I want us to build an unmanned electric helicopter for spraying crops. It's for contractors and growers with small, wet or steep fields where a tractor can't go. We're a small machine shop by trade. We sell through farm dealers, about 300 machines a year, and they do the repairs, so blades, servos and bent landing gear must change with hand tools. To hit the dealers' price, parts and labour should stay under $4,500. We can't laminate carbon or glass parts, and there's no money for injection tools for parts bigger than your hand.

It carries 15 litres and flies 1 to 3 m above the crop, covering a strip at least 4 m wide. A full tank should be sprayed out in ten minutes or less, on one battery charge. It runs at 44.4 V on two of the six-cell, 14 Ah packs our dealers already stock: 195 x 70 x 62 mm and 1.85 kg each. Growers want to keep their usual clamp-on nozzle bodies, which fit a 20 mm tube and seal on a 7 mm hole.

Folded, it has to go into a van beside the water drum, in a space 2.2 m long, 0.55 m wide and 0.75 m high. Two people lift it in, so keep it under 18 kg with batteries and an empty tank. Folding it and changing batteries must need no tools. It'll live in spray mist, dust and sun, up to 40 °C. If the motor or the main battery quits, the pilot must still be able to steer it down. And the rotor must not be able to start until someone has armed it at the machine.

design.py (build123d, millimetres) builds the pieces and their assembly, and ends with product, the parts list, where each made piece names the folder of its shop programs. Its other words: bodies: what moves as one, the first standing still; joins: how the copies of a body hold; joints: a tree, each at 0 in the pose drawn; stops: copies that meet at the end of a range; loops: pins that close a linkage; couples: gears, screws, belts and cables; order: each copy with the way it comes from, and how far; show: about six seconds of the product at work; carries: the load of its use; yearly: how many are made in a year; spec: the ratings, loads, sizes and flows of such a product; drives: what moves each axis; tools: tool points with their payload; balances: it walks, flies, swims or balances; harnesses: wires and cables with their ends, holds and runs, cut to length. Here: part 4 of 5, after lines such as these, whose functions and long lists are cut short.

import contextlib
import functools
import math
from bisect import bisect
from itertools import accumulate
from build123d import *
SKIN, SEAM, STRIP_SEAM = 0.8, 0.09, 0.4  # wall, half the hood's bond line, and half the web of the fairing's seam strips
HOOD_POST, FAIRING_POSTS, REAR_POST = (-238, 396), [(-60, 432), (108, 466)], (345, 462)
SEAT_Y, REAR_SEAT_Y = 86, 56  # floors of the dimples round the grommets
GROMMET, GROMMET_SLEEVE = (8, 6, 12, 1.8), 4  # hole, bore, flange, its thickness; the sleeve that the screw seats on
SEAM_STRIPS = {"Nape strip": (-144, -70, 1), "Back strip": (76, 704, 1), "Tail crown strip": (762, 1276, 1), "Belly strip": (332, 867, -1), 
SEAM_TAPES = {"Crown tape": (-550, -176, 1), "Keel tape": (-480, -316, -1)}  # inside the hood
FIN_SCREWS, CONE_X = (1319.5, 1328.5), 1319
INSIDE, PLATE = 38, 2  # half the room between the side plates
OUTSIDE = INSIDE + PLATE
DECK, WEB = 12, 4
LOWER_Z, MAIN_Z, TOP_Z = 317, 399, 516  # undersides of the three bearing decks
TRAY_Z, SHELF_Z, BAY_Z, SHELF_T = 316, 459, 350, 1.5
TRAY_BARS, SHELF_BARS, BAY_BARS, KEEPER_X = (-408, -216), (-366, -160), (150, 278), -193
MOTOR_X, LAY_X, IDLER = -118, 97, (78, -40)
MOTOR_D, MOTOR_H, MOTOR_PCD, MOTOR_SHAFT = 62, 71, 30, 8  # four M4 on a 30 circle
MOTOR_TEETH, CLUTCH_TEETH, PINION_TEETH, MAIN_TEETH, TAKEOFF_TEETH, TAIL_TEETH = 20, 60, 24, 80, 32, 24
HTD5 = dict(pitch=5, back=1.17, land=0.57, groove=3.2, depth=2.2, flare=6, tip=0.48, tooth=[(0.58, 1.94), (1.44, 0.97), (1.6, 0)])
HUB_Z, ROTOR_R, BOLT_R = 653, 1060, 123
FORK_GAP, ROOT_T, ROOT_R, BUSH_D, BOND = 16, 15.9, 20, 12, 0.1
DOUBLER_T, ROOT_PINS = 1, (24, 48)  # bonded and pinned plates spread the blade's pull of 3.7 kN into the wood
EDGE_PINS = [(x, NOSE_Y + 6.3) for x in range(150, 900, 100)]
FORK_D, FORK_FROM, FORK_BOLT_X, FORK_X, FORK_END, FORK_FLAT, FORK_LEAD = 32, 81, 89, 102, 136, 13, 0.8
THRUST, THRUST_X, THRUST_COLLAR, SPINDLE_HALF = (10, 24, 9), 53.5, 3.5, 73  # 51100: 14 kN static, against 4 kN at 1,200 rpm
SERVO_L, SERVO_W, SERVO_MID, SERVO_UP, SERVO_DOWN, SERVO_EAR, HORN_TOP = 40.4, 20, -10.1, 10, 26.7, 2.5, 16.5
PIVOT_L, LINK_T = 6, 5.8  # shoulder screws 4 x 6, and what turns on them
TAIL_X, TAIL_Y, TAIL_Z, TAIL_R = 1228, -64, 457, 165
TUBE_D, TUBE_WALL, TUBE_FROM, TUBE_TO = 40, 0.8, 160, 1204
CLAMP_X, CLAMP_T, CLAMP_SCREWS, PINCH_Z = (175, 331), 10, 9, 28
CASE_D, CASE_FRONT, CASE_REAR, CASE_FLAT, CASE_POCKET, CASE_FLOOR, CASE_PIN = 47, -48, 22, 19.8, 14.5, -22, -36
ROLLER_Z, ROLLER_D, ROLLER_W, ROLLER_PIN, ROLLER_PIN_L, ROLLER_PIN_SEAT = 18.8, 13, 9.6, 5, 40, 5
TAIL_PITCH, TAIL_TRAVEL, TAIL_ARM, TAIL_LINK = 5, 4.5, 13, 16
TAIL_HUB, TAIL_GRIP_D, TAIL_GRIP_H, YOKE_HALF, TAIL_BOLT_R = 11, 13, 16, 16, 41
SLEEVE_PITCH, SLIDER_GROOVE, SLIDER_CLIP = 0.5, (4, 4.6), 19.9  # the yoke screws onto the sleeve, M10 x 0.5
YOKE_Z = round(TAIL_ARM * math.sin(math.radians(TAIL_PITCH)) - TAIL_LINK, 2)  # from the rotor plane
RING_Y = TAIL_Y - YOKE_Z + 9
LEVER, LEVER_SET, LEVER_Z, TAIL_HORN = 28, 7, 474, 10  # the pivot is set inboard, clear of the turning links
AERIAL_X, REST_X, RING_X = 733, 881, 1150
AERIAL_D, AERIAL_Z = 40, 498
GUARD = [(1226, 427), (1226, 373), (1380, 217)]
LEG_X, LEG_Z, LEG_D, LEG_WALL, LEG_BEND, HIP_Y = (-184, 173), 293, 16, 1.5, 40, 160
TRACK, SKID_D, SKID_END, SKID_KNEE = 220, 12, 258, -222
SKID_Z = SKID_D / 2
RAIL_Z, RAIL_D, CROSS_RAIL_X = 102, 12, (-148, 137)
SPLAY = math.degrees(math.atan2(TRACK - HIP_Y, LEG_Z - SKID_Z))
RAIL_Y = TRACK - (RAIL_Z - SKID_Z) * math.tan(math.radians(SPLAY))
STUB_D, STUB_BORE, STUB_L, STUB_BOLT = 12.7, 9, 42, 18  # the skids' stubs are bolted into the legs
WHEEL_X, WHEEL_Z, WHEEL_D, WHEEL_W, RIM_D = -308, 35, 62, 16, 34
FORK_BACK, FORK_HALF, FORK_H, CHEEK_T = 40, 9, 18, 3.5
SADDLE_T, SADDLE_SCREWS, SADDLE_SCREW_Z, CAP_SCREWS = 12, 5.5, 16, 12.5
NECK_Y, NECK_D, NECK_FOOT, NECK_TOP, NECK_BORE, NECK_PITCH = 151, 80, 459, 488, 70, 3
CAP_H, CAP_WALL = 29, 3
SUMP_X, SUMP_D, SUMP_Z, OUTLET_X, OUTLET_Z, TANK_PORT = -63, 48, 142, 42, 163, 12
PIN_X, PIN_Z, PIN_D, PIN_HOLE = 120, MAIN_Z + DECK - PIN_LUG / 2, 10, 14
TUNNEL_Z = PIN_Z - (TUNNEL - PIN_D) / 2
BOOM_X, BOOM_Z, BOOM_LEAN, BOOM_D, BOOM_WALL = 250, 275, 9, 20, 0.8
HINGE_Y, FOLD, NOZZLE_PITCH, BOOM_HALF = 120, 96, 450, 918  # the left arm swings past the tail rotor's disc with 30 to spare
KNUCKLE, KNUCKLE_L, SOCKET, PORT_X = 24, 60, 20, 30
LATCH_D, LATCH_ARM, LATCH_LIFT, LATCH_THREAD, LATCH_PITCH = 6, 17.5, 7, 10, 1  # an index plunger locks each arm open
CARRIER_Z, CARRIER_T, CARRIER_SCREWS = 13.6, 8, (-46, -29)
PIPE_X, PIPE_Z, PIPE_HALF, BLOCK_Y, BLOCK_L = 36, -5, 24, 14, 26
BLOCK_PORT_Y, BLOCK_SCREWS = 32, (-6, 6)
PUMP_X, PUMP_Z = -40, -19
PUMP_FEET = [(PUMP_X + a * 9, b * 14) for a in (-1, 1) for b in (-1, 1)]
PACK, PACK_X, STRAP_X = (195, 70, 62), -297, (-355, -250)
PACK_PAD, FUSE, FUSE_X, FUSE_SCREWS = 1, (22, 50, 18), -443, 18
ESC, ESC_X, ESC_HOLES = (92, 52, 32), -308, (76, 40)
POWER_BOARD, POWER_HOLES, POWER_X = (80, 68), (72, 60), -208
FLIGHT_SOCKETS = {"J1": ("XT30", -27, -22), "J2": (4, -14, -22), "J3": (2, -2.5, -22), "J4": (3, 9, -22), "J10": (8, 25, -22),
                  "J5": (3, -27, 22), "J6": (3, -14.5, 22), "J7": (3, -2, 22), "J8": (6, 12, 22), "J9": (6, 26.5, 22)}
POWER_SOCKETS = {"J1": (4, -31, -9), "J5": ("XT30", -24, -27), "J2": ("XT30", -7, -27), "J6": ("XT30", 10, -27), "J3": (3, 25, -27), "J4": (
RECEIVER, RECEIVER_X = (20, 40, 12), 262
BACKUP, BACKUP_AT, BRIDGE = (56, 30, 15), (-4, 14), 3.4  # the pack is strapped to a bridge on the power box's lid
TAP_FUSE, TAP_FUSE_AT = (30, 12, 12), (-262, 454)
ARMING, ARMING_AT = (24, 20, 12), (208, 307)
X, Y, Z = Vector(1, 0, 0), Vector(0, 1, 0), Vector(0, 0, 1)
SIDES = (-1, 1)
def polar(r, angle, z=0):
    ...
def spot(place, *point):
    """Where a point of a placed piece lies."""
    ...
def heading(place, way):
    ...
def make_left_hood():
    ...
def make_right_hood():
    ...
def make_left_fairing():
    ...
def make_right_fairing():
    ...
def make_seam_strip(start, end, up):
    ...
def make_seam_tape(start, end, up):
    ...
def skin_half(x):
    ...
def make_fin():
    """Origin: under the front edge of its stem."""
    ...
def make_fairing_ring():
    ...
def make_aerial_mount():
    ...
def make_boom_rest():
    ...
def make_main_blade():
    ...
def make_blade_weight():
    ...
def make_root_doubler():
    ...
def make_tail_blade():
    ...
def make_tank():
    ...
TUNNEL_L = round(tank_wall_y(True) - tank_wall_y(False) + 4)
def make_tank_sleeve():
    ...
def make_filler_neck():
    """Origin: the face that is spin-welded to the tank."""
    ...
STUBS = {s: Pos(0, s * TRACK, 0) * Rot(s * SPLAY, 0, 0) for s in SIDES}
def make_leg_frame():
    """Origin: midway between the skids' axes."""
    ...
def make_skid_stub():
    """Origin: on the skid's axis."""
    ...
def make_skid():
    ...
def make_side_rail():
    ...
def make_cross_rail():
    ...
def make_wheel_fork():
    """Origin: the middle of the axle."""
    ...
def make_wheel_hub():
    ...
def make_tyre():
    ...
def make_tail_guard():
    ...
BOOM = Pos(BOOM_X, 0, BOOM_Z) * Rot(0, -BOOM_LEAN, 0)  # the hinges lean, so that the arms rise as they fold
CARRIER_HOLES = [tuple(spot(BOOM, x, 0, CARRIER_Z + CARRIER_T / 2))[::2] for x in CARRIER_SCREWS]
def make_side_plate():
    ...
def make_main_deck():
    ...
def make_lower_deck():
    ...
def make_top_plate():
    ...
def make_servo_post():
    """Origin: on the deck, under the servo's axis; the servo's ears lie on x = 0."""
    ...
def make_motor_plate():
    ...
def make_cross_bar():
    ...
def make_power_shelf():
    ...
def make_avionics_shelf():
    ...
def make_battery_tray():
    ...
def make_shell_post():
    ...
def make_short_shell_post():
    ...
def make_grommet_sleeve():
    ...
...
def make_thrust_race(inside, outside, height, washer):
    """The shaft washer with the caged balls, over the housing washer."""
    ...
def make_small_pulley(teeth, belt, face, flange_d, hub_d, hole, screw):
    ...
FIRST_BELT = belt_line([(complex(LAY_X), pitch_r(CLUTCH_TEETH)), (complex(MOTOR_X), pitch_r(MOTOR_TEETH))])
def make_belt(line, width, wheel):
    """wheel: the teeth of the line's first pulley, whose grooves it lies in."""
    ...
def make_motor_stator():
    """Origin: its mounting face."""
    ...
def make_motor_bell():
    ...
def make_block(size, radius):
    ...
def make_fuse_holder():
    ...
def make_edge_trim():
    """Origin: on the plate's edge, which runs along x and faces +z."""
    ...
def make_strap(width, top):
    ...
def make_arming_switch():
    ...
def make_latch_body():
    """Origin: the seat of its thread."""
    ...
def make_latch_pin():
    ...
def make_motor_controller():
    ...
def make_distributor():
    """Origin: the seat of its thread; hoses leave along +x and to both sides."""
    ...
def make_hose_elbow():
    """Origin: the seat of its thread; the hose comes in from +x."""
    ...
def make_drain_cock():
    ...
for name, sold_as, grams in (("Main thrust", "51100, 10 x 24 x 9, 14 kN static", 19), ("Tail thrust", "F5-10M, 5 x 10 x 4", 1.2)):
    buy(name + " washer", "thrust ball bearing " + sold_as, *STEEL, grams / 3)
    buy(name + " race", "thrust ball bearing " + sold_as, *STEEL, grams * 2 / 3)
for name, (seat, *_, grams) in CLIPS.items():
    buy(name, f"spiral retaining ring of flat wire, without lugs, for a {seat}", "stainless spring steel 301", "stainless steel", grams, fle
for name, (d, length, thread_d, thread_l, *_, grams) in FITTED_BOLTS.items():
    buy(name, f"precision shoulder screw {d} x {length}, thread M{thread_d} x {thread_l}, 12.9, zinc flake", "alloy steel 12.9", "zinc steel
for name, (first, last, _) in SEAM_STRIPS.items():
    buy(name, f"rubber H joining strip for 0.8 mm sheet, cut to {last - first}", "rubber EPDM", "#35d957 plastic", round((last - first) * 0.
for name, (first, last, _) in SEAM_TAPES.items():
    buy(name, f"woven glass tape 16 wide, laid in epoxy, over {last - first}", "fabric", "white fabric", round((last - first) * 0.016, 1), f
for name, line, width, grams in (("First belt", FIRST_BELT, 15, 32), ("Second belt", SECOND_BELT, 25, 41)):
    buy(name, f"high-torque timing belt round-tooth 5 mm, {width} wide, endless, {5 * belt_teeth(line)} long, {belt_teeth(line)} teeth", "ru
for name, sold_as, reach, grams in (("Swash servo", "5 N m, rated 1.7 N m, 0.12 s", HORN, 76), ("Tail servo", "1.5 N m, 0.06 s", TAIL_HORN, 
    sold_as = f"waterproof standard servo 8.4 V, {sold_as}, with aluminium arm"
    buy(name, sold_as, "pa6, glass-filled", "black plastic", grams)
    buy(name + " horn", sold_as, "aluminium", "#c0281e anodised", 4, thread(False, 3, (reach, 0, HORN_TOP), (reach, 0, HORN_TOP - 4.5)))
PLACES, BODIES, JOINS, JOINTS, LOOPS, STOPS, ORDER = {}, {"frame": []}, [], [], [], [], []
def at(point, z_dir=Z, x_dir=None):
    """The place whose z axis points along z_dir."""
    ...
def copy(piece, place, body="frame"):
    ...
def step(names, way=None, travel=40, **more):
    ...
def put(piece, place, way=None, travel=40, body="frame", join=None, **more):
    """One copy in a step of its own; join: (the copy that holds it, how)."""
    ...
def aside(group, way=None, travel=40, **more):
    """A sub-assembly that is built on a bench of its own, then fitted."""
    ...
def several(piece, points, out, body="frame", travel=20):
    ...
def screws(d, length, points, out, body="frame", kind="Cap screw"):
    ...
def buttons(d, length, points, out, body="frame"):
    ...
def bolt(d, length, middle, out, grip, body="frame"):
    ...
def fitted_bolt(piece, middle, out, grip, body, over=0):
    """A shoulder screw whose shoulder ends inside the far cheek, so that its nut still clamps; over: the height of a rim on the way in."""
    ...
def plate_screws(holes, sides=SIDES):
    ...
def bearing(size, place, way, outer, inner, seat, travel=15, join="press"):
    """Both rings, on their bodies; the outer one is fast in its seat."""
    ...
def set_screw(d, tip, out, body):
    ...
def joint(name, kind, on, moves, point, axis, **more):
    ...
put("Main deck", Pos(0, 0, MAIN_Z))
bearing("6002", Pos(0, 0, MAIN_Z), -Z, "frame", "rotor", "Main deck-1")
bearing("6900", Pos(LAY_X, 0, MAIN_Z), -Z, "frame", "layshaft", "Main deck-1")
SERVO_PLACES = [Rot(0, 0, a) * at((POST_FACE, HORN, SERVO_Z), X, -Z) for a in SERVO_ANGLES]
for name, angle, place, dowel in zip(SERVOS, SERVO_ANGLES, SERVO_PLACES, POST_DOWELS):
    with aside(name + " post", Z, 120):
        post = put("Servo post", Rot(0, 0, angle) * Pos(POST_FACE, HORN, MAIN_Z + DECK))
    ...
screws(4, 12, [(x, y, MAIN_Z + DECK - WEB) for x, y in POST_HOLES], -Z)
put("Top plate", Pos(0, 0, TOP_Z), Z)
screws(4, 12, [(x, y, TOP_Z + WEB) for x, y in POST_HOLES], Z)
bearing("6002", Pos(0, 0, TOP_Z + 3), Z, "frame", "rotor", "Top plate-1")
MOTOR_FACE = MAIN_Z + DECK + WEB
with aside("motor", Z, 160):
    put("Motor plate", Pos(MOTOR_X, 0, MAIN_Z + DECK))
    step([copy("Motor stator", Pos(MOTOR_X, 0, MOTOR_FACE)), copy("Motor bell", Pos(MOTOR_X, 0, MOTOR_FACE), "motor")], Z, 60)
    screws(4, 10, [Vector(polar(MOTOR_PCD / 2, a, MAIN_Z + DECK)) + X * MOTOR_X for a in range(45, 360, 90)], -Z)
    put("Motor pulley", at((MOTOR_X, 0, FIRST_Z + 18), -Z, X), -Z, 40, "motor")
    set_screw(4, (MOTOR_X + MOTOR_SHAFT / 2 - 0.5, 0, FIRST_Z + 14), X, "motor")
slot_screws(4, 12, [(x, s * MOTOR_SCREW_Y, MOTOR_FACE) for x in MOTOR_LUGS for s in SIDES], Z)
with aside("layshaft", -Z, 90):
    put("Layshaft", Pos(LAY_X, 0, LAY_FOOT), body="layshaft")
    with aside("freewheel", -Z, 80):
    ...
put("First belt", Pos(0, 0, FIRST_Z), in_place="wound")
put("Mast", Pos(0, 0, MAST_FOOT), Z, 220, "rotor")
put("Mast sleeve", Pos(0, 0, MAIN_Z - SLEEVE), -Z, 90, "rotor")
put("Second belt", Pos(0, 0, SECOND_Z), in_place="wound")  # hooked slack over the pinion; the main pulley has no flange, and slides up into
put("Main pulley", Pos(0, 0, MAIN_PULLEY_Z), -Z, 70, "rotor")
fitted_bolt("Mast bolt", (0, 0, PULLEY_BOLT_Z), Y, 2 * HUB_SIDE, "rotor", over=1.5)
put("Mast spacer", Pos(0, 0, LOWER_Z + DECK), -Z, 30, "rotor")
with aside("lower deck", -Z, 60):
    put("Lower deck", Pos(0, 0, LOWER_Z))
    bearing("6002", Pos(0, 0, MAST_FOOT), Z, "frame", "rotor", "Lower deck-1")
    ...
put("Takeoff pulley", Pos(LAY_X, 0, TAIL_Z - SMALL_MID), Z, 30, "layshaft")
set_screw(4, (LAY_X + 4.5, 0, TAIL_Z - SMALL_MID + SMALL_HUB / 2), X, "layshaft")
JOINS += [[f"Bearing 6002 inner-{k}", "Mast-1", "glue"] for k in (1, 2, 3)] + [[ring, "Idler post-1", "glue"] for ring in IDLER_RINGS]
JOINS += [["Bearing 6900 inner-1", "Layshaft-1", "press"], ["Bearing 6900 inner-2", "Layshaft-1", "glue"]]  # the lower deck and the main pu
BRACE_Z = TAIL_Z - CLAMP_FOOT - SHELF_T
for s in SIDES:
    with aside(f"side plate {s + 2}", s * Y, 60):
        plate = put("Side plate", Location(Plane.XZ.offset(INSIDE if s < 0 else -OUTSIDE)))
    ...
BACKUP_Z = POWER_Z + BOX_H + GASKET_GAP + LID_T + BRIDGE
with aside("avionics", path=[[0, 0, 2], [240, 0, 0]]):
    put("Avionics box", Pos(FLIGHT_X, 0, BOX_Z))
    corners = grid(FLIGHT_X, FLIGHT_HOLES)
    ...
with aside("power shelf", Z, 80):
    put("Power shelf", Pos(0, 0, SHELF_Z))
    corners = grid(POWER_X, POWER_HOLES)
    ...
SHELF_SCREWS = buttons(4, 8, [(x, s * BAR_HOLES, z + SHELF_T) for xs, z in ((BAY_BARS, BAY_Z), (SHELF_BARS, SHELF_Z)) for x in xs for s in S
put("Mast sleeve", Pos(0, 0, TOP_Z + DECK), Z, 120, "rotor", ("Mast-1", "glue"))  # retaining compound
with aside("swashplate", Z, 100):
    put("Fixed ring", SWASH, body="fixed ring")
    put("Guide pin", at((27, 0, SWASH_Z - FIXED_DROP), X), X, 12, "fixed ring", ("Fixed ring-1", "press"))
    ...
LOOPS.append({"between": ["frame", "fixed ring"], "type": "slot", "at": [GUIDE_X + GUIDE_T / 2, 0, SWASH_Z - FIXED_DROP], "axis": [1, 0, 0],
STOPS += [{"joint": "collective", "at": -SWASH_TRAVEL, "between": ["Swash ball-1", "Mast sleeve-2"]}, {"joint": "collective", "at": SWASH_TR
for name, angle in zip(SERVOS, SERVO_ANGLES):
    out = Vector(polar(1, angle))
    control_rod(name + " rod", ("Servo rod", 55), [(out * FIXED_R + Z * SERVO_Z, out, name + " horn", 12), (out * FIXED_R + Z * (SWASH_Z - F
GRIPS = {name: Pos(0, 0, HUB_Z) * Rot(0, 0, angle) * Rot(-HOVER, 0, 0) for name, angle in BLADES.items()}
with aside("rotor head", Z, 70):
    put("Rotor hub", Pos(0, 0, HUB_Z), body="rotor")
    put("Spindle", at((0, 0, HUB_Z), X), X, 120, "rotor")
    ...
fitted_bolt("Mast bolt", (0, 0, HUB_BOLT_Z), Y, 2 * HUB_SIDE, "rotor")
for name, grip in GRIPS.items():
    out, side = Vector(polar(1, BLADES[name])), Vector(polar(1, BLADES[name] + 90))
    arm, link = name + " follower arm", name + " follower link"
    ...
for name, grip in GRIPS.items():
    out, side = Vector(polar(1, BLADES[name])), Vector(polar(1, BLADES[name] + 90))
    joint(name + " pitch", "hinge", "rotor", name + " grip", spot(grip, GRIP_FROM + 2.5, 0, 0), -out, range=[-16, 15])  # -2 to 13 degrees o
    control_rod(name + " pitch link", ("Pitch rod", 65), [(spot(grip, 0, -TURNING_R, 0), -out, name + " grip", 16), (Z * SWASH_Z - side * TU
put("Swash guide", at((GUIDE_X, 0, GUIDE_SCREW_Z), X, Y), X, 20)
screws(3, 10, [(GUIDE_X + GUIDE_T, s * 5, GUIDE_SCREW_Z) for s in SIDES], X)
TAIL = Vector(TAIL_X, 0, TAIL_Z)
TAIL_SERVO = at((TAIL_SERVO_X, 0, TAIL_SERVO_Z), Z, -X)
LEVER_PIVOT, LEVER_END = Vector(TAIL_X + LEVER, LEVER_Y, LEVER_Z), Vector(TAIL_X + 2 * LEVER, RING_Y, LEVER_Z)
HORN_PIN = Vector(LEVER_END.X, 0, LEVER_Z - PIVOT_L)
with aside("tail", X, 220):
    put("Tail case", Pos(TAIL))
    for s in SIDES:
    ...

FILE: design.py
with aside("belt roller", Z, 20):
    put("Belt roller", at(TAIL + Vector(0, -ROLLER_W / 2, ROLLER_Z), Y), body="belt roller")
    for s in SIDES:
        ring = bearing("MR105", at(TAIL + Vector(0, s * ROLLER_W / 2, ROLLER_Z), -s * Y), s * Y, "belt roller", "frame", "Belt roller-1")
        JOINS.append([ring, "Roller pin-1", "glue"])  # retaining compound
step([copy("Roller spacer", at(TAIL + Vector(0, s * ROLLER_W / 2, ROLLER_Z), s * Y)) for s in SIDES], Z, 20)
put("Roller pin", at(TAIL + Vector(0, -ROLLER_PIN_L / 2, ROLLER_Z), Y), Y, 45, join=("Tail case-1", "press"))
PINCH_SCREWS = screws(4, 16, [(x, -9, TAIL_Z + PINCH_Z) for x in CLAMP_X], -Y)
JOINS += [[f"Tube clamp-{k}", "Tail tube-1", "clamp"] for k in (1, 2)]
joint("tail rotor", "hinge", "frame", "tail rotor", TAIL, Y)
joint("belt roller", "hinge", "frame", "belt roller", TAIL + Z * ROLLER_Z, Y)

# Fairing
SLEEVE_FOOT = -SKIN - GROMMET[3]
SLEEVE_TOP = SLEEVE_FOOT + GROMMET_SLEEVE
SEATS = [*((x, SEAT_Y, z) for x, z in FAIRING_POSTS), (REAR_POST[0], REAR_SEAT_Y, REAR_POST[1]), *((x, skin_half(x), TAIL_Z) for x in (AERIAL_X, RING_X, CONE_X))]
for s, piece in zip(SIDES, ("Left fairing", "Right fairing")):
    with aside(piece.lower(), s * Y, 130):
        half = put(piece, Location())
        JOINS += [[name, half, "snap"] for name in several("Shell grommet", [(x, s * y, z) for x, y, z in SEATS], s * Y)]
        for strip in SEAM_STRIPS if s < 0 else ():  # the right half's edge pushes into their other groove
            put(strip, Location(), Y, 15, join=(half, "glue"))
    several("Grommet sleeve", [(x, s * (y + SLEEVE_FOOT), z) for x, y, z in SEATS], s * Y)
    several("Washer M4", [(x, s * (y + SLEEVE_TOP), z) for x, y, z in SEATS], s * Y)
    buttons(4, 10, [(x, s * (y + SLEEVE_TOP + WASHERS[4][2]), z) for x, y, z in SEATS], s * Y)
put("Tail guard", Pos(GUARD[0][0], 0, GUARD[0][1]), -Z, 30, join=("Guard socket-1", "glue"))

# Tail rotor: its z axis points left, the way that it pulls
DISC = at((TAIL_X, TAIL_Y, TAIL_Z), -Y, X)
TAIL_GRIPS = [DISC * Rot(0, 0, 90 * k) * Rot(-TAIL_PITCH, 0, 0) for k in range(4)]

with aside("pitch slider", -Y, 60):
    put("Slider ring", at((TAIL_X, RING_Y, TAIL_Z), -Y, X), body="slider ring")
    put("Slider pin", Pos(TAIL_X, RING_Y, TAIL_Z + 12), Z, 10, "slider ring", ("Slider ring-1", "press"))
    bearing("3800", DISC * Pos(0, 0, SLIDER_END + 1.5), -Y, "slider ring", "tail slider", "Slider ring-1")
    put("Slider clip", at((TAIL_X, RING_Y - SLIDER_GROOVE[0], TAIL_Z), -Y), body="slider ring", in_place="wound")
    put("Slider sleeve", DISC * Pos(0, 0, YOKE_Z), Y, 25, "tail slider")
    put("Pitch yoke", DISC * Pos(0, 0, YOKE_Z), -Y, 20, "tail slider")
put("Pitch lever", Pos(LEVER_PIVOT), Z, 30, "pitch lever")
several("Pivot screw", [LEVER_PIVOT - Z * 0.1], Z)
several("Pivot screw", [LEVER_END], -Z, "pitch lever")
with aside("tail head", -Y, 40):
    put("Tail hub", DISC, body="tail rotor")
    for k, grip in enumerate(TAIL_GRIPS, 1):
        out, body = heading(grip, X), f"tail grip {k}"
        station = lambda r: at(spot(grip, TAIL_HUB + r, 0, 0), out)
        put("Tail shim", station(0), out, 20, "tail rotor")
        with aside(body, out):
            holder = put("Tail grip", grip, body=body)
            rings = [bearing("MR105", station(r), -out, body, "tail rotor", holder) for r in (4.5, 0.5)]
        step([copy("Tail thrust washer", station(10), body), copy("Tail thrust race", station(10), "tail rotor")], out, 35)
        spindle = put("Tail spindle screw", station(0), out, 50, "tail rotor")
        JOINS += [[ring, spindle, "glue"] for ring in rings]  # retaining compound
set_screw(4, spot(DISC, 0, 3.5, TAIL_SET_Z), Z, "tail rotor")
joint("tail servo", "hinge", "frame", "tail servo horn", spot(TAIL_SERVO, 0, 0, SERVO_UP), Z, range=[-26, 26])
joint("tail servo link", "hinge", "tail servo horn", "tail servo link", HORN_PIN + Z * PIVOT_L / 2, Z, range=[-26, 26])
joint("pitch lever", "hinge", "frame", "pitch lever", LEVER_PIVOT + Z * LINK_T / 2, Z, range=[-9.2, 9])
joint("tail slider", "slide", "tail rotor", "tail slider", spot(DISC, 0, 0, YOKE_Z), -Y, range=[-TAIL_TRAVEL, TAIL_TRAVEL])
joint("slider bearing", "hinge", "tail slider", "slider ring", (TAIL_X, RING_Y, TAIL_Z), -Y)
LOOPS += [{"between": ["tail servo link", "pitch lever"], "at": list(LEVER_END - Z * PIVOT_L / 2), "axis": [0, 0, 1]},
          {"between": ["pitch lever", "slider ring"], "type": "slot", "at": [TAIL_X, RING_Y, LEVER_Z + 2.5], "axis": [0, 0, 1], "along": [1, 0, 0]}]
STOPS += [{"joint": "tail slider", "at": -TAIL_TRAVEL, "between": ["Slider sleeve-1", "Tail shaft-1"]}, {"joint": "tail slider", "at": TAIL_TRAVEL, "between": ["Pitch yoke-1", "Tail hub-1"]}]
for k, grip in enumerate(TAIL_GRIPS, 1):
    out, body, link = heading(grip, X), f"tail grip {k}", f"tail link {k}"
    upper, lower = spot(grip, YOKE_HALF, -TAIL_ARM, 0), spot(grip * Rot(TAIL_PITCH, 0, 0), YOKE_HALF, -TAIL_ARM, YOKE_Z)
    put("Tail pitch link", at(lower + out * PIVOT_L / 2, out, upper - lower), out, 50, link)
    several("Pivot screw", [upper], out, body)
    several("Pivot screw", [lower], out, "tail slider")
    put("Tail blade", grip * Pos(TAIL_BOLT_R, 0, 0), out, 30, body)
    fitted_bolt("Tail blade bolt", spot(grip, TAIL_BOLT_R, 0, 0), heading(grip, Z), TAIL_GRIP_H, body)
    joint(f"tail pitch {k}", "hinge", "tail rotor", body, spot(grip, TAIL_HUB + 4, 0, 0), -out, range=[-20, 20])
    joint(link, "hinge", "tail slider", link, lower + out * PIVOT_L / 2, out, range=[-4.4, 0.2])
    LOOPS.append({"between": [link, body], "at": list(upper + out * PIVOT_L / 2), "axis": list(out)})

# Tank: with its four pins out it drops onto the cross rails, and bares the fairing's screws
with aside("tank", -Z, 330):
    put("Tank", Location())
    for s in SIDES:
        put("Filler neck", Pos(0, s * NECK_Y, NECK_FOOT), Z, join=("Tank-1", "weld"))
        sleeves = several("Tank sleeve", [(a * PIN_X, s * (OUTSIDE + PIN_L - TUNNEL_L), TUNNEL_Z) for a in SIDES], s * Y, travel=110)
        JOINS += [[name, "Tank-1", "weld"] for name in sleeves]  # hot-air welded all round, at both walls
    for piece, x, z in (("Drain cock", SUMP_X, SUMP_Z), ("Tank elbow", OUTLET_X, OUTLET_Z)):
        seal = put("Port grommet", at((x, 0, z), -Z), -Z, 15, join=("Tank-1", "snap"))
        put(piece, Pos(x, 0, z - 2), -Z, 20, join=(seal, "press"))  # and caught by its barb
for s in SIDES:
    for a, where in zip(SIDES, ("front", "rear")):
        with aside(f"{where} {'left' if s < 0 else 'right'} tank pin", s * Y, 190):  # its screw is locked in for good, and is the head that drives it
            put("Tank pin", at((a * PIN_X, s * OUTSIDE, PIN_Z), s * Y))
            several("Tank washer", [(a * PIN_X, s * (OUTSIDE + PIN_L), PIN_Z)], s * Y)
            buttons(5, 10, [(a * PIN_X, s * (OUTSIDE + PIN_L + 1), PIN_Z)], s * Y)
    put("Cap gasket", Pos(0, s * NECK_Y, NECK_TOP), Z)
    put("Tank cap", Pos(0, s * NECK_Y, NECK_TOP + 1.7 + CAP_WALL - CAP_H), Z)

# Landing gear: TIG welded soft in a jig, then aged and powder-coated; the stubs' welds are dressed flush
with aside("landing gear", -Z, 320):
    legs = [put("Leg frame", Pos(LEG_X[0], 0, SKID_Z))]
    rails = [put("Side rail", Pos(sum(LEG_X) / 2, s * RAIL_Y, RAIL_Z) * Rot(s * SPLAY, 0, 0), X) for s in SIDES]
    crosses = [put("Cross rail", at((x, 0, RAIL_Z), X, Y), X, LEG_X[1] - x + 20) for x in CROSS_RAIL_X]
    legs.append(put("Leg frame", Pos(LEG_X[1], 0, SKID_Z), X))
    JOINS += [[a, b, "weld"] for a in legs + crosses for b in rails]
    for s, name in zip(SIDES, ("left skid", "right skid")):
        up = heading(STUBS[s], Z)
        with aside(name, -up, 60):
            skid = put("Skid", Pos(0, s * TRACK, SKID_Z))
            put("Wheel fork", Pos(WHEEL_X, s * TRACK, WHEEL_Z), -X, join=(skid, "weld"))
            for x in LEG_X:
                put("Skid stub", Pos(x, 0, SKID_Z) * STUBS[s], up, join=(skid, "weld"))
        for x in LEG_X:
            bolt(4, 25, Vector(x, s * TRACK, SKID_Z) + up * STUB_BOLT, heading(STUBS[s], s * Y), LEG_D)
for k, (s, x) in enumerate([(s, x) for s in SIDES for x in LEG_X], 1):
    y, leg = s * (INSIDE - SADDLE_T / 2), legs[LEG_X.index(x)]
    put("Leg cap", Pos(x, y, LEG_Z) * Rot(180, 0, 0), -Z, 30, join=(leg, "clamp"))
    JOINS.append([f"Leg saddle-{k}", leg, "clamp"])
    screws(4, 25, [(x + a * CAP_SCREWS, y, LEG_Z - SADDLE_T) for a in SIDES], -Z)
for s, name in zip(SIDES, ("left wheel", "right wheel")):
    axle = Vector(WHEEL_X, s * TRACK, WHEEL_Z)
    with aside(name, -X, 60):
        hub = put("Wheel hub", at(axle, Y), body=name)
        put("Tyre", at(axle, Y), Y, 25, name, (hub, "glue"))
    shoulder = axle - Y * s * (FORK_HALF + CHEEK_T)
    put("Axle screw", at(shoulder, s * Y), s * Y)
    several("Lock nut M5", [shoulder], -s * Y)
    joint(name, "hinge", "frame", name, axle, Y)

# Pump and spray boom
UP, AFT = heading(BOOM, Z), heading(BOOM, X)
PUMP, PIPE = BOOM * Pos(PUMP_X, 0, PUMP_Z), spot(BOOM, PIPE_X, 0, PIPE_Z)
STRAINER, DISTRIBUTOR = PUMP * at((0, -20, 0), -Y, (-1, 0, -1.4)), PUMP * at((0, 0, -20), -Z, X)
ELBOWS = {"centre": BOOM * at((PIPE_X, BLOCK_PORT_Y, PIPE_Z - KNUCKLE / 2), -Z, (-1, -1, 0))}


def nozzle(place, side, tube, body, travel):
    parts = [copy(piece, place, body) for piece in ("Nozzle body", "Nozzle screw", "Nozzle cap")]
    step(parts, side * Y, travel)
    JOINS.append([parts[0], tube, "clamp"])


with aside("spray gear", X, 120):
    put("Boom carrier", BOOM * Pos(0, 0, CARRIER_Z))
    top = CARRIER_Z + CARRIER_T
    JOINS += [[name, "Boom carrier-1", "press"] for name in several("Stop pin", [spot(BOOM, x, y, top - 16) for x, y in STOP_PINS], UP)]
    for k, (s, name) in enumerate(zip(SIDES, ("left boom", "right boom"))):
        hinge = BOOM * arm_place(s)
        ELBOWS[name] = hinge * at((PORT_X, 0, -KNUCKLE / 2), -Z, -X)
        washer = put("Friction washer", hinge * Pos(0, 0, KNUCKLE / 2), -UP, 15)
        with aside(name, -UP):
            knuckle = put("Boom knuckle", hinge, body=name)
            put("Hose elbow", ELBOWS[name], -UP, 15, name)
            tube = put("Boom tube", at((BOOM_X, s * TUBE_ROOT, BOOM_Z), s * Y, -Z), s * Y, 30, name, (knuckle, "glue"))
            for n in (1, 2):
                nozzle(Pos(BOOM_X, s * n * NOZZLE_PITCH, BOOM_Z), s, tube, name, BOOM_HALF - n * NOZZLE_PITCH + 40)
            put("Tube plug", at((BOOM_X, s * BOOM_HALF, BOOM_Z), s * Y, Z), s * Y, 40, name, (tube, "glue"))
        screws(6, 30, [spot(hinge, 0, 0, top)], UP)
        several("Washer M6", [spot(hinge, 0, 0, 4)], -UP)
        several("Lock nut M6", [spot(hinge, 0, 0, 4 - WASHERS[6][2])], -UP)
        latch, seat = name + " latch", hinge * Pos(LATCH_ARM, 0, top)
        step([copy("Latch body", seat), copy("Latch pin", seat, latch)], UP, 20)
        joint(latch, "slide", "frame", latch, seat.position, UP, range=[0, LATCH_LIFT])
        joint(name, "hinge", "frame", name, spot(hinge, 0, 0, 8), -s * UP, range=[0, FOLD], after={latch: LATCH_LIFT}, holds_by=[washer, knuckle])
        STOPS += [{"joint": name, "at": angle, "between": [knuckle, f"Stop pin-{2 * k + n}"]} for n, angle in ((1, 0), (2, FOLD))]
    with aside("centre nozzle", -UP, 60):
        put("Centre block", BOOM * Pos(PIPE_X, BLOCK_Y, PIPE_Z))
        put("Hose elbow", ELBOWS["centre"], -UP, 15)
        tube = put("Centre tube", at(PIPE - Y * PIPE_HALF, Y, -Z), -Y, 20, join=("Centre block-1", "glue"))
        nozzle(Pos(PIPE) * Rot(0, 0, 180), -1, tube, "frame", 70)
        put("Tube plug", at(PIPE - Y * PIPE_HALF, -Y, Z), -Y, 40, join=(tube, "glue"))
    screws(3, 14, [spot(BOOM, PIPE_X + x, BLOCK_PORT_Y, top) for x in BLOCK_SCREWS], UP)
    with aside("pump", -AFT, 70):
        put("Pump", PUMP)
        put("Strainer", STRAINER, -Y, 15)
        put("Distributor", DISTRIBUTOR, -UP, 15)
        step([copy("Rubber mount", at(spot(BOOM, x, y, CARRIER_Z), -UP)) for x, y in PUMP_FEET], UP, 15)
    screws(3, 12, [spot(BOOM, x, y, top) for x, y in PUMP_FEET], UP)
plate_screws(CARRIER_HOLES)

# Battery, hood and main blades
PACK_FLOORS = [TRAY_Z + PLATE + PACK_PAD + k * (PACK[2] + PACK_PAD) for k in range(2)]
with aside("battery", path=[[-15, 0, 0], [0, 0, 1.5], [-240, 0, 0]]):
    put("Battery tray", Pos(0, 0, TRAY_Z))
    put("Fuse holder", Pos(FUSE_X, 0, TRAY_Z + PLATE), Z)
    buttons(4, 8, [(FUSE_X, s * FUSE_SCREWS, TRAY_Z) for s in SIDES], -Z)
    stack = ["Battery tray-1"]
    for z in PACK_FLOORS:
        put("Pack pad", Pos(PACK_X, 0, z - PACK_PAD), Z, join=(stack[-1], "glue"))
        stack.append(put("Battery pack", Pos(PACK_X, 0, z), Z))
    for x in STRAP_X:
        strap = put("Battery strap", Pos(x, 0, TRAY_Z), in_place="tied")
        JOINS += [[strap, name, "tie"] for name in stack]  # drawn tight and closed by hook and loop
put("Thumb screw", Pos(TRAY_BARS[0], 0, TRAY_Z + PLATE), Z, 15)
with aside("hood", -X, 320):
    halves = [put("Left hood", Location())]
    tapes = [put(tape, Location(), Y, 20) for tape in SEAM_TAPES]
    halves.append(put("Right hood", Location(), Y, join=("Left hood-1", "glue")))
    JOINS += [[tape, half, "glue"] for tape in tapes for half in halves]
    for s, half in zip(SIDES, halves):
        put("Shell grommet", at((HOOD_POST[0], s * SEAT_Y, HOOD_POST[1]), s * Y), s * Y, 20, join=(half, "snap"))
for s in SIDES:
    several("Grommet sleeve", [(HOOD_POST[0], s * (SEAT_Y + SLEEVE_FOOT), HOOD_POST[1])], s * Y)
    several("Thumb screw", [(HOOD_POST[0], s * (SEAT_Y + SLEEVE_TOP), HOOD_POST[1])], s * Y)
for k, (name, grip) in enumerate(GRIPS.items(), 1):
    root, up, body = grip * Pos(BOLT_R, 0, 0), heading(grip, Z), name + " blade"
    with aside(body, heading(grip, X), 50):
        bond = put("Main blade", root, body=body), "glue"  # finished blades are paired to 1 g and 1 mm of balance point
        edge = put("Blade weight", root, heading(root, -Y), 10, body, bond)
        JOINS += [[pin, edge, "press"] for pin in several("Edge pin", [spot(root, x, y, -3) for x, y in EDGE_PINS], up, body)]
        for s in SIDES:
            put("Root doubler", root * Pos(0, 0, ROOT_T / 2 - DOUBLER_T if s > 0 else -ROOT_T / 2), s * up, 10, body, bond)
        put("Blade bush", root * Pos(0, 0, -ROOT_T / 2), up, 20, body, bond)
        JOINS += [[pin, *bond] for pin in several("Root pin", [spot(root, x, 0, -8) for x in ROOT_PINS], up, body)]
    fitted_bolt("Blade bolt", root.position, up, 2 * FORK_FLAT, name + " grip")
    joint(name + " fold", "hinge", name + " grip", body, root.position, up, range=[-90, 90], holds_by=[f"Blade fork-{k}", f"Root doubler-{2 * k}"])


# ---------------------------------------------------------------- wiring and hoses
# 44.4 V  two packs in series through a 125 A fuse, 77 A in a loaded hover; their anti-spark plugs are the isolator
#         -> speed controller -> motor, 71 A a phase, sensorless
#         -> a 3 A fuse beside the controller -> power board, 0.7 A, for the pump and the battery monitor only
# 12 V    power board, 2 A -> pump, switched by the flight board
# 8 V     the speed controller's regulator, 12 A and 30 A peak, or the backup pack, each through its own diode on the power board
#         -> flight board -> three swash servos and the tail servo: 7.3 A at rated torque, 22 A when all start; the pack alone lasts over 5 minutes
# 5 V     flight board, behind a diode and a hold-up capacitor, 0.2 A -> receiver, and satellite aerial with compass
# 3.3 V   flight board -> controller, gyros, accelerometers and barometer
# Stop    a gate passes the throttle pulses only while the receiver's own switch output, through the arming switch, holds it open

HEAVY, AMPS = "16 mm2 silicone", 77
PACK_FRONT, PACK_Z = PACK_X - PACK[0] / 2, [z + PACK[2] / 2 for z in PACK_FLOORS]
ESC_Z, ESC_FRONT, ESC_REAR = SHELF_Z + SHELF_T + 14, ESC_X - ESC[0] / 2, ESC_X + ESC[0] / 2
TOP_BAR_Z, LOOM_Y = 440, INSIDE + PLATE / 2


def end(on, by, point, out, **more):
    return {"on": on, "by": by, "at": list(point), "out": list(out), **more}


def socket(board, ref):
    sealed = (POWER_SOCKETS if board == "Power" else FLIGHT_SOCKETS)[ref][0] != "XT30"
    return {"board": f"{board} board-1", "ref": ref, "keyed": f"a sleeve labelled {ref}", **({"amps": 3, "mm2": 0.34} if sealed else {})}  # JWPF contacts take AWG26 to 22


def tie(on, point, along=X):
    return {"tie": on, "at": list(point), "along": list(along)}


def taped(on, point, along=X):
    return {"by": "tape", "on": on, "at": list(point), "along": list(along)}


def esc_lead(back):
    return end("Motor controller-1", "lead", (ESC_REAR - back, -ESC[1] / 2, ESC_Z), -Y, row=[1, 0, 0])


def servo_lead(name, place):
    return end(name, "lead", spot(place, SERVO_MID + SERVO_L / 2, 0, 4 - SERVO_DOWN), heading(place, X), row=list(heading(place, Y)))


def servo_wires(net, a, b, load=2):
    return [[name, f"{a}.{k}", f"{b}.{k}", f"AWG22 silicone {colour}", amps] for k, (name, colour, amps) in enumerate(((net, "orange", 0.01), ("+8V", "red", load), ("GND", "brown", load)), 1)]


def supply_wires(net, a, b):
    return [["GND", f"{a}.1", f"{b}.1", "AWG16 silicone black", 7.5], [net, f"{a}.2", f"{b}.2", "AWG16 silicone red", 7.5]]


def signal_wires(nets, a, b):
    """A dash stands for an empty way."""
    colours = iter(("white", "yellow", "green", "blue", "grey"))
    return [[net, f"{a}.{k}", f"{b}.{k}", "AWG26 silicone " + ({"GND": "black", "+5V": "red"}.get(net) or next(colours)), 0.1] for k, net in enumerate(nets.split(), 1) if net != "-"]


def on_tube(x):
    on, d = ("Tail case-1", CASE_D) if x > TAIL_X + CASE_FRONT else ("Tail tube-1", TUBE_D)
    _, y, z = spot(Rot(-50, 0, 0), 0, d / 2 + 2.6, 0)
    return tie(on, (x, y, TAIL_Z + z), -X)


def hose(name, d, a, b, *way, colour="black"):
    ends = {key: end(on, "fitting", spot(place, *point), heading(place, out)) for key, (on, place, point, out) in (("a", a), ("b", b))}
    return {"name": name, "after": "@spray gear", "ends": ends, "runs": [["a", *way, "b"]], "cables": [{"kind": f"PU hose {d}x{d - 2} {colour}", "d": d, "from": "a", "to": "b"}]}


def branch(angle):
    return "Distributor-1", DISTRIBUTOR, polar(22, angle, 14), polar(1, angle)


HARNESSES = [
    {"name": "Battery leads", "after": "@battery",
     "ends": {"plus": end("Motor controller-1", "lead", (ESC_FRONT, 16, ESC_Z), -X), "minus": end("Motor controller-1", "lead", (ESC_FRONT, -16, ESC_Z), -X),
              **{name: end("Fuse holder-1", "lead", (FUSE_X - FUSE[0] / 2, y, TRAY_Z + PLATE + FUSE[2] / 2), -X) for name, y in (("fuse in", -18), ("fuse out", 18))},
              **{name: end(f"Battery pack-{k + 1}", "bullet", (PACK_FRONT, y, PACK_Z[k]), -X, amps=150, mm2=16, keyed="plug and socket alternate; red and black sleeves")
                 for name, k, y in (("upper plus", 1, 16), ("upper minus", 1, 0), ("lower plus", 0, 0), ("lower minus", 0, -16))}},
     "runs": [["plus", 145, [-430, 16, 455], "upper plus"], ["minus", 205, [-440, -16, 420], "lower minus"],
              ["lower plus", 170, [-495, -8, 350], "fuse in"], ["fuse out", 155, [-480, 14, 370], "upper minus"]],
     "wires": [["VBAT", "plus.1", "upper plus.1", HEAVY + " red", AMPS], ["GND", "minus.1", "lower minus.1", HEAVY + " black", AMPS],
               ["MIDDLE", "lower plus.1", "fuse in.1", HEAVY + " blue", AMPS], ["FUSED", "fuse out.1", "upper minus.1", HEAVY + " blue", AMPS]]},
    {"name": "Motor leads", "after": "@power shelf",
     "ends": {"esc": end("Motor controller-1", "bullet", (ESC_REAR - 22, ESC[1] / 2, ESC_Z), Y, row=[1, 0, 0], pitch=11, amps=150, mm2=10),
              "motor": end("Motor stator-1", "lead", (MOTOR_X, MOTOR_D / 2 - 1, MOTOR_FACE + 8), Y, row=[1, 0, 0], pitch=7)},
     "holds": {"t1": tie("Side plate-2", (-200, OUTSIDE + 8, 454))},
     "runs": [["esc", 105, "t1", 105, "motor"]],
     "wires": [[phase, f"esc.{k}", f"motor.{k}", f"10 mm2 silicone {colour}", 71] for k, (phase, colour) in enumerate((("U", "red"), ("V", "yellow"), ("W", "black")), 1)]},
    {"name": "Auxiliary supply", "after": "@power shelf",
     "ends": {"plus": esc_lead(52), "minus": esc_lead(38), "power": socket("Power", "J1"),
              **{name: end("Tap fuse holder-1", "lead", (TAP_FUSE_AT[0] + s * TAP_FUSE[0] / 2, -OUTSIDE - TAP_FUSE[2] / 2, TAP_FUSE_AT[1]), s * X) for name, s in (("fuse in", -1), ("fuse out", 1))}},
     "runs": [{"via": ["plus", 55, "fuse in"], "cover": "sleeve"}, ["fuse out", 105, [-240, -46, 495], "power"], ["minus", 125, [-280, -34, 515], "power"]],
     "wires": [["VBAT", "plus.1", "fuse in.1", "2.5 mm2 silicone red", 0.7], ["VIN", "fuse out.1", "power.4", "AWG22 silicone red", 0.7], ["GND", "minus.1", "power.1", "AWG22 silicone black", 0.7]]},
    {"name": "Servo supply", "after": "@power shelf",
     "ends": {"esc": esc_lead(24), "j5": socket("Power", "J5"), "j6": socket("Power", "J6"),
              "pack": end("Backup pack-1", "lead", (POWER_X + BACKUP_AT[0] + BACKUP[0] / 2, BACKUP_AT[1] - 10, BACKUP_Z + BACKUP[2] / 2), X, row=[0, 1, 0])},
     "runs": [["esc", 115, [-268, -46, 515], "j5"], ["pack", 70, "j6"]],
     "wires": [*supply_wires("REGULATED", "esc", "j5"), *supply_wires("BACKUP", "pack", "j6")]},
    {"name": "Left loom", "after": SHELF_SCREWS[-1],
     "ends": {"supply": socket("Power", "J2"), "control": socket("Power", "J3"), "esc": esc_lead(10),
              "servo": servo_lead("Swash servo-1", SERVO_PLACES[0]), **{f"j{k}": socket("Flight", f"J{k}") for k in (1, 2, 3, 4)}},
     "holds": {"t0": tie("Side plate-1", (-215, -LOOM_Y, 463)), "t1": tie("Side plate-1", (-110, -LOOM_Y, TOP_BAR_Z + 4.2)), "t2": tie("Side plate-1", (10, -LOOM_Y, TOP_BAR_Z + 4.2)),
               "t4": taped("Main deck-1", (126, -28, MAIN_Z + DECK + 4.2)), "t5": taped("Main deck-1", (36, -26, MAIN_Z + DECK + 2.6))},
     "runs": [{"via": ["esc", 70, "t0", 120, "t1"], "cover": "braid"}, ["supply", 145, "t1"], ["control", 110, "t1"], {"via": ["t1", 125, "t2", 125, [55, -33, 436], "t4"], "cover": "braid"},
              {"via": ["servo", 70, "t5", 92, "t4"], "cover": "braid"}, ["t4", 70, "j1"], ["t4", 90, "j2"], ["t4", 95, [175, -20, 418], "j3"], ["t4", 115, "j4"]],
     "wires": [*supply_wires("+8V", "supply", "j1"), *signal_wires("GND PUMP SENSE", "control", "j2"), *signal_wires("THROTTLE GND", "esc", "j3"), *servo_wires("FRONT", "servo", "j4")]},
    {"name": "Servo leads", "after": SHELF_SCREWS[-1],
     "ends": {"right": servo_lead("Swash servo-2", SERVO_PLACES[1]), "left": servo_lead("Swash servo-3", SERVO_PLACES[2]), "j5": socket("Flight", "J5"), "j6": socket("Flight", "J6")},
     "holds": {"t1": taped("Main deck-1", (38, 28, MAIN_Z + DECK + 2.6)), "t2": taped("Main deck-1", (124, 27, MAIN_Z + DECK + 2.6))},
     "runs": [["right", 95, [-10, 23, 432], "t1"], ["left", 65, "t1"], {"via": ["t1", 90, "t2"], "cover": "braid"}, ["t2", 70, "j5"], ["t2", 85, "j6"]],
     "wires": [*servo_wires("RIGHT", "right", "j5"), *servo_wires("LEFT", "left", "j6")]},
    {"name": "Receiver lead", "after": SHELF_SCREWS[-1],
     "ends": {"radio": end("Receiver-1", "lead", (RECEIVER_X, 12, BAY_Z + SHELF_T + RECEIVER[2]), Z, row=[1, 0, 0]), "j9": socket("Flight", "J9")},
     "runs": [["radio", 55, "j9"]], "wires": signal_wires("+5V RADIO TELEMETRY RUN - GND", "radio", "j9")},
    {"name": "Arming lead", "after": SHELF_SCREWS[-1],
     "ends": {"switch": end("Arming switch-1", "lead", (ARMING_AT[0], -OUTSIDE - 4, ARMING_AT[1] + ARMING[1] / 2), Z, row=[1, 0, 0]), "j10": socket("Flight", "J10")},
     "holds": {"t1": taped("Side plate-1", (212, -OUTSIDE - 2, 347), Z), "y": {"at": [212, -OUTSIDE - 6, 370], "along": list(Z)}},
     "runs": [{"via": ["switch", 32, "t1", 25, "y"], "cover": "braid"}, {"via": ["y", 105, [226, -42, 420], "j10"], "cover": "twisted"}],
     "wires": signal_wires("RUN ARMED LAMP GND USB_DM USB_DP", "switch", "j10")},
    {"name": "Tail loom", "after": PINCH_SCREWS[-1],
     "ends": {"servo": servo_lead("Tail servo-1", TAIL_SERVO), "aerial": end("Satellite aerial-1", "lead", (AERIAL_X - 12, 13, AERIAL_Z), -Z), "j7": socket("Flight", "J7"), "j8": socket("Flight", "J8")},
     "holds": {**{f"t{k}": on_tube(x) for k, x in enumerate((1184, 1040, 920, 790, 680, 540, 400), 1)}, "t8": taped("Tail brace-1", (305, 17, BRACE_Z - 2.8))},
     "runs": [{"via": ["servo", 90, [1228, 16, 431], "t1", 150, "t2", 123, "t3", 135, "t4", 116, "t5"], "cover": "braid"}, ["aerial", 90, [712, 25, 460], "t5"],
              {"via": ["t5", 143, "t6", 143, "t7", 100, "t8"], "cover": "braid"}, ["t8", 125, "j7"], ["t8", 112, "j8"]],
     "wires": [*servo_wires("TAIL", "servo", "j7", 1.3), *signal_wires("+5V SAT_TX SAT_RX SCL SDA GND", "aerial", "j8")]},
    {"name": "Pump lead", "after": SHELF_SCREWS[-1],
     "ends": {"power": socket("Power", "J4"), "pump": end("Pump-1", "JST VH 2", spot(PUMP, -18, 68, 0), -AFT, row=[0, 1, 0], after="@spray gear")},
     "holds": {"t1": tie("Side plate-2", (-160, OUTSIDE + 2, 380), -Z), "t2": tie("Side plate-2", (-110, OUTSIDE + 2, 311)), "t3": tie("Side plate-2", (10, OUTSIDE + 2, 311)), "t4": tie("Side plate-2", (125, OUTSIDE + 2, 311))},
     "runs": [{"via": ["power", 140, [-165, 40, 480], "t1", 100, "t2", 123, "t3", 118, "t4", 105, [155, 55, 275], "pump"], "cover": "braid"}],
     "wires": [["+12V", "power.1", "pump.1", "AWG22 silicone red", 2], ["PUMP_LOW", "power.2", "pump.2", "AWG22 silicone black", 2]]},
    hose("Suction hose", 8, ("Tank elbow-1", Pos(OUTLET_X, 0, OUTLET_Z), (24, 0, -16), X), ("Strainer-1", STRAINER, (28, 0, 12), X), 175, colour="white"),
    hose("Left boom hose", 6, branch(90), ("Hose elbow-1", ELBOWS["left boom"], (20, 0, 14), X), 130),
    hose("Right boom hose", 6, branch(-90), ("Hose elbow-2", ELBOWS["right boom"], (20, 0, 14), X), 130),
    hose("Centre hose", 6, branch(0), ("Hose elbow-3", ELBOWS["centre"], (20, 0, 14), X), 56)]


def copies(name, piece):
    return [place * piece for place in PLACES[name]]


if __name__ == "__main__":
    assembly = Compound(children=[
        *copies("Main deck", make_main_deck()),  # Main deck
        *copies("Servo post", make_servo_post()),  # Servo post
        *copies("Top plate", make_top_plate()),  # Top plate
        *copies("Motor plate", make_motor_plate()),  # Motor plate
        *copies("Layshaft", make_layshaft()),  # Layshaft
        *copies("Clutch pulley", make_clutch_pulley()),  # Clutch pulley
        *copies("Mast", make_mast()),  # Mast
        *copies("Mast sleeve", make_mast_sleeve()),  # Mast sleeve
        *copies("Main pulley", make_main_pulley()),  # Main pulley
        *copies("Mast spacer", make_mast_spacer()),  # Mast spacer
        *copies("Lower deck", make_lower_deck()),  # Lower deck
        *copies("Idler slide", make_idler_slide()),  # Idler slide
        *copies("Idler post", make_idler_post()),  # Idler post
        *copies("Idler roller", make_idler_roller()),  # Idler roller
        *copies("Side plate", make_side_plate()),  # Side plate
        *copies("Shell post", make_shell_post()),  # Shell post
        *copies("Short shell post", make_short_shell_post()),  # Short shell post
        *copies("Leg saddle", make_leg_saddle()),  # Leg saddle
        *copies("Cross bar", make_cross_bar()),  # Cross bar
        *copies("Tail brace", make_tail_brace()),  # Tail brace
        *copies("Tube clamp", make_tube_clamp()),  # Tube clamp
        *copies("Avionics box", make_avionics_box()),  # Avionics box
        *copies("Flight board", make_flight_board()),  # Flight board

        *copies("Avionics lid", make_avionics_lid()),  # Avionics lid
        *copies("Avionics gasket", make_avionics_gasket()),  # Avionics gasket
        *copies("Avionics shelf", make_avionics_shelf()),  # Avionics shelf
        *copies("Power shelf", make_power_shelf()),  # Power shelf
        *copies("Power board", make_power_board()),  # Power board
        *copies("Power box", make_power_box()),  # Power box
        *copies("Power lid", make_power_lid()),  # Power lid
        *copies("Power gasket", make_power_gasket()),  # Power gasket
        *copies("Fixed ring", make_fixed_ring()),  # Fixed ring
        *copies("Turning ring", make_turning_ring()),  # Turning ring
        *copies("Ball spacer", make_ball_spacer()),  # Ball spacer
        *copies("Rotor hub", make_rotor_hub()),  # Rotor hub
        *copies("Spindle", make_spindle()),  # Spindle
        *copies("Damper", make_damper()),  # Damper
        *copies("Main grip", make_main_grip()),  # Main grip
        *copies("Pitch arm", make_pitch_arm()),  # Pitch arm
        *copies("Thrust collar", make_thrust_collar()),  # Thrust collar
        *copies("Blade fork", make_blade_fork()),  # Blade fork
        *copies("Head button", make_head_button()),  # Head button
        *copies("Follower knuckle", make_follower_knuckle()),  # Follower knuckle
        *copies("Follower arm", make_follower_arm()),  # Follower arm
        *copies("Swash guide", make_swash_guide()),  # Swash guide
        *copies("Tail case", make_tail_case()),  # Tail case
        *copies("Tail shaft", make_tail_shaft()),  # Tail shaft
        *copies("Guard socket", make_guard_socket()),  # Guard socket
        *copies("Tail servo tray", make_tail_servo_tray()),  # Tail servo tray
        *copies("Tail servo link", make_tail_servo_link()),  # Tail servo link
        *copies("Lever post", make_lever_post()),  # Lever post
        *copies("Fin", make_fin()),  # Fin
        *copies("Tail tube", make_tail_tube()),  # Tail tube
        *copies("Fairing ring", make_fairing_ring()),  # Fairing ring
        *copies("Boom rest", make_boom_rest()),  # Boom rest
        *copies("Aerial mount", make_aerial_mount()),  # Aerial mount
        *copies("Belt roller", make_belt_roller()),  # Belt roller
        *copies("Roller spacer", make_roller_spacer()),  # Roller spacer
        *copies("Roller pin", make_roller_pin()),  # Roller pin
        *copies("Left fairing", make_left_fairing()),  # Left fairing
        *copies("Grommet sleeve", make_grommet_sleeve()),  # Grommet sleeve
        *copies("Right fairing", make_right_fairing()),  # Right fairing
        *copies("Tail guard", make_tail_guard()),  # Tail guard
        *copies("Slider ring", make_slider_ring()),  # Slider ring
        *copies("Slider sleeve", make_slider_sleeve()),  # Slider sleeve
        *copies("Pitch yoke", make_pitch_yoke()),  # Pitch yoke
        *copies("Pitch lever", make_pitch_lever()),  # Pitch lever
        *copies("Tail hub", make_tail_hub()),  # Tail hub
        *copies("Tail grip", make_tail_grip()),  # Tail grip
        *copies("Tail pitch link", make_tail_pitch_link()),  # Tail pitch link
        *copies("Tail blade", make_tail_blade()),  # Tail blade
        *copies("Tank", make_tank()),  # Tank
        *copies("Filler neck", make_filler_neck()),  # Filler neck
        *copies("Tank sleeve", make_tank_sleeve()),  # Tank sleeve
        *copies("Tank pin", make_tank_pin()),  # Tank pin
        *copies("Leg frame", make_leg_frame()),  # Leg frame
        *copies("Side rail", make_side_rail()),  # Side rail
        *copies("Cross rail", make_cross_rail()),  # Cross rail
        *copies("Skid", make_skid()),  # Skid
        *copies("Skid stub", make_skid_stub()),  # Skid stub
        *copies("Wheel fork", make_wheel_fork()),  # Wheel fork
        *copies("Leg cap", make_leg_cap()),  # Leg cap
        *copies("Wheel hub", make_wheel_hub()),  # Wheel hub
        *copies("Tyre", make_tyre()),  # Tyre
        *copies("Boom carrier", make_boom_carrier()),  # Boom carrier
        *copies("Boom knuckle", make_boom_knuckle()),  # Boom knuckle
        *copies("Boom tube", make_boom_tube()),  # Boom tube
        *copies("Tube plug", make_tube_plug()),  # Tube plug
        *copies("Centre block", make_centre_block()),  # Centre block
        *copies("Centre tube", make_centre_tube()),  # Centre tube
        *copies("Battery tray", make_battery_tray()),  # Battery tray
        *copies("Left hood", make_left_hood()),  # Left hood
        *copies("Right hood", make_right_hood()),  # Right hood
        *copies("Main blade", make_main_blade()),  # Main blade
        *copies("Blade weight", make_blade_weight()),  # Blade weight
        *copies("Root doubler", make_root_doubler()),  # Root doubler
        *copies("Blade bush", make_blade_bush()),  # Blade bush
        *copies("Arming switch", make_arming_switch()),  # Arming switch
        *copies("Axle screw", make_shoulder_screw(6, 25, 5, 9.5, 10, 4.5)),  # Axle screw
        *copies("Back strip", make_seam_strip(*SEAM_STRIPS["Back strip"])),  # Back strip
        *copies("Backup pack", make_block(BACKUP, 4)),  # Backup pack
        *copies("Backup strap", make_strap(BACKUP[1], BRIDGE / 2 + BACKUP[2])),  # Backup strap
        *copies("Battery pack", make_block(PACK, 4)),  # Battery pack
        *copies("Battery strap", make_strap(PACK[1], PLATE + 2 * (PACK_PAD + PACK[2]))),  # Battery strap
        *copies("Bearing 3800 inner", make_inner_ring("3800")),  # Bearing 3800 inner
        *copies("Bearing 3800 outer", make_outer_ring("3800")),  # Bearing 3800 outer
        *copies("Bearing 6002 inner", make_inner_ring("6002")),  # Bearing 6002 inner
        *copies("Bearing 6002 outer", make_outer_ring("6002")),  # Bearing 6002 outer
        *copies("Bearing 609 inner", make_inner_ring("609")),  # Bearing 609 inner
        *copies("Bearing 609 outer", make_outer_ring("609")),  # Bearing 609 outer
        *copies("Bearing 6807 inner", make_inner_ring("6807")),  # Bearing 6807 inner
        *copies("Bearing 6807 outer", make_outer_ring("6807")),  # Bearing 6807 outer
        *copies("Bearing 6900 inner", make_inner_ring("6900")),  # Bearing 6900 inner
        *copies("Bearing 6900 outer", make_outer_ring("6900")),  # Bearing 6900 outer
        *copies("Bearing F696 inner", make_inner_ring("F696")),  # Bearing F696 inner
        *copies("Bearing F696 outer", make_outer_ring("F696")),  # Bearing F696 outer
        *copies("Bearing MR105 inner", make_inner_ring("MR105")),  # Bearing MR105 inner
        *copies("Bearing MR105 outer", make_outer_ring("MR105")),  # Bearing MR105 outer
        *copies("Belly strip", make_seam_strip(*SEAM_STRIPS["Belly strip"])),  # Belly strip
        *copies("Blade bolt", make_fitted_bolt("Blade bolt")),  # Blade bolt
        *copies("Button screw M3x6", make_screw("Button screw", 3, 6)),  # Button screw M3x6
        *copies("Button screw M3x8", make_screw("Button screw", 3, 8)),  # Button screw M3x8
        *copies("Button screw M4x10", make_screw("Button screw", 4, 10)),  # Button screw M4x10
        *copies("Button screw M4x8", make_screw("Button screw", 4, 8)),  # Button screw M4x8
        *copies("Button screw M5x10", make_screw("Button screw", 5, 10)),  # Button screw M5x10
        *copies("Button screw M6x10", make_screw("Button screw", 6, 10)),  # Button screw M6x10
        *copies("Cap gasket", make_ring(NECK_BORE, NECK_D - 0.5, 2)),  # Cap gasket
        *copies("Cap screw M3x10", make_screw("Cap screw", 3, 10)),  # Cap screw M3x10
        *copies("Cap screw M3x12", make_screw("Cap screw", 3, 12)),  # Cap screw M3x12
        *copies("Cap screw M3x14", make_screw("Cap screw", 3, 14)),  # Cap screw M3x14
        *copies("Cap screw M3x16", make_screw("Cap screw", 3, 16)),  # Cap screw M3x16
        *copies("Cap screw M4x10", make_screw("Cap screw", 4, 10)),  # Cap screw M4x10
        *copies("Cap screw M4x12", make_screw("Cap screw", 4, 12)),  # Cap screw M4x12
        *copies("Cap screw M4x16", make_screw("Cap screw", 4, 16)),  # Cap screw M4x16
        *copies("Cap screw M4x25", make_screw("Cap screw", 4, 25)),  # Cap screw M4x25
        *copies("Cap screw M5x12", make_screw("Cap screw", 5, 12)),  # Cap screw M5x12
        *copies("Cap screw M6x16", make_screw("Cap screw", 6, 16)),  # Cap screw M6x16
        *copies("Cap screw M6x30", make_screw("Cap screw", 6, 30)),  # Cap screw M6x30
        *copies("Clinch stud", make_dowel(4, 8)),  # Clinch stud
        *copies("Clutch shim", make_ring(12, 18, 1)),  # Clutch shim
        *copies("Countersunk screw", make_countersunk_screw()),  # Countersunk screw
        *copies("Crown tape", make_seam_tape(*SEAM_TAPES["Crown tape"])),  # Crown tape
        *copies("Deck screw", make_fitted_bolt("Deck screw")),  # Deck screw
        *copies("Distributor", make_distributor()),  # Distributor
        *copies("Drain cock", make_drain_cock()),  # Drain cock
        *copies("Edge pin", make_dowel(2, 6)),  # Edge pin
        *copies("Edge trim", make_edge_trim()),  # Edge trim
        *copies("First belt", make_belt(FIRST_BELT, 15, CLUTCH_TEETH)),  # First belt
        *copies("Follower rod", make_stud(3, 22)),  # Follower rod
        *copies("Fork bolt", make_fitted_bolt("Fork bolt")),  # Fork bolt
        *copies("Friction washer", make_ring(6.4, 18, 1.6)),  # Friction washer
        *copies("Fuse holder", make_fuse_holder()),  # Fuse holder
        *copies("Guide pin", make_dowel(4, 30)),  # Guide pin
        *copies("Hose elbow", make_hose_elbow()),  # Hose elbow
        *copies("Insert", make_insert()),  # Insert
        *copies("Jam nut", make_jam_nut()),  # Jam nut
        *copies("Keel tape", make_seam_tape(*SEAM_TAPES["Keel tape"])),  # Keel tape
        *copies("Key", make_key()),  # Key
        *copies("Latch body", make_latch_body()),  # Latch body
        *copies("Latch pin", make_latch_pin()),  # Latch pin
        *copies("Lock nut M3", make_lock_nut(3)),  # Lock nut M3
        *copies("Lock nut M4", make_lock_nut(4)),  # Lock nut M4
        *copies("Lock nut M5", make_lock_nut(5)),  # Lock nut M5
        *copies("Lock nut M6", make_lock_nut(6)),  # Lock nut M6
        *copies("Main thrust race", make_thrust_race(*THRUST, 2.5)),  # Main thrust race
        *copies("Main thrust washer", make_ring(11, THRUST[1], 2.5)),  # Main thrust washer
        *copies("Mast bolt", make_fitted_bolt("Mast bolt")),  # Mast bolt
        *copies("Motor bell", make_motor_bell()),  # Motor bell
        *copies("Motor controller", make_motor_controller()),  # Motor controller
        *copies("Motor pulley", make_small_pulley(MOTOR_TEETH, HTD5, 17, 36, 23, MOTOR_SHAFT, 4)),  # Motor pulley
        *copies("Motor stator", make_motor_stator()),  # Motor stator
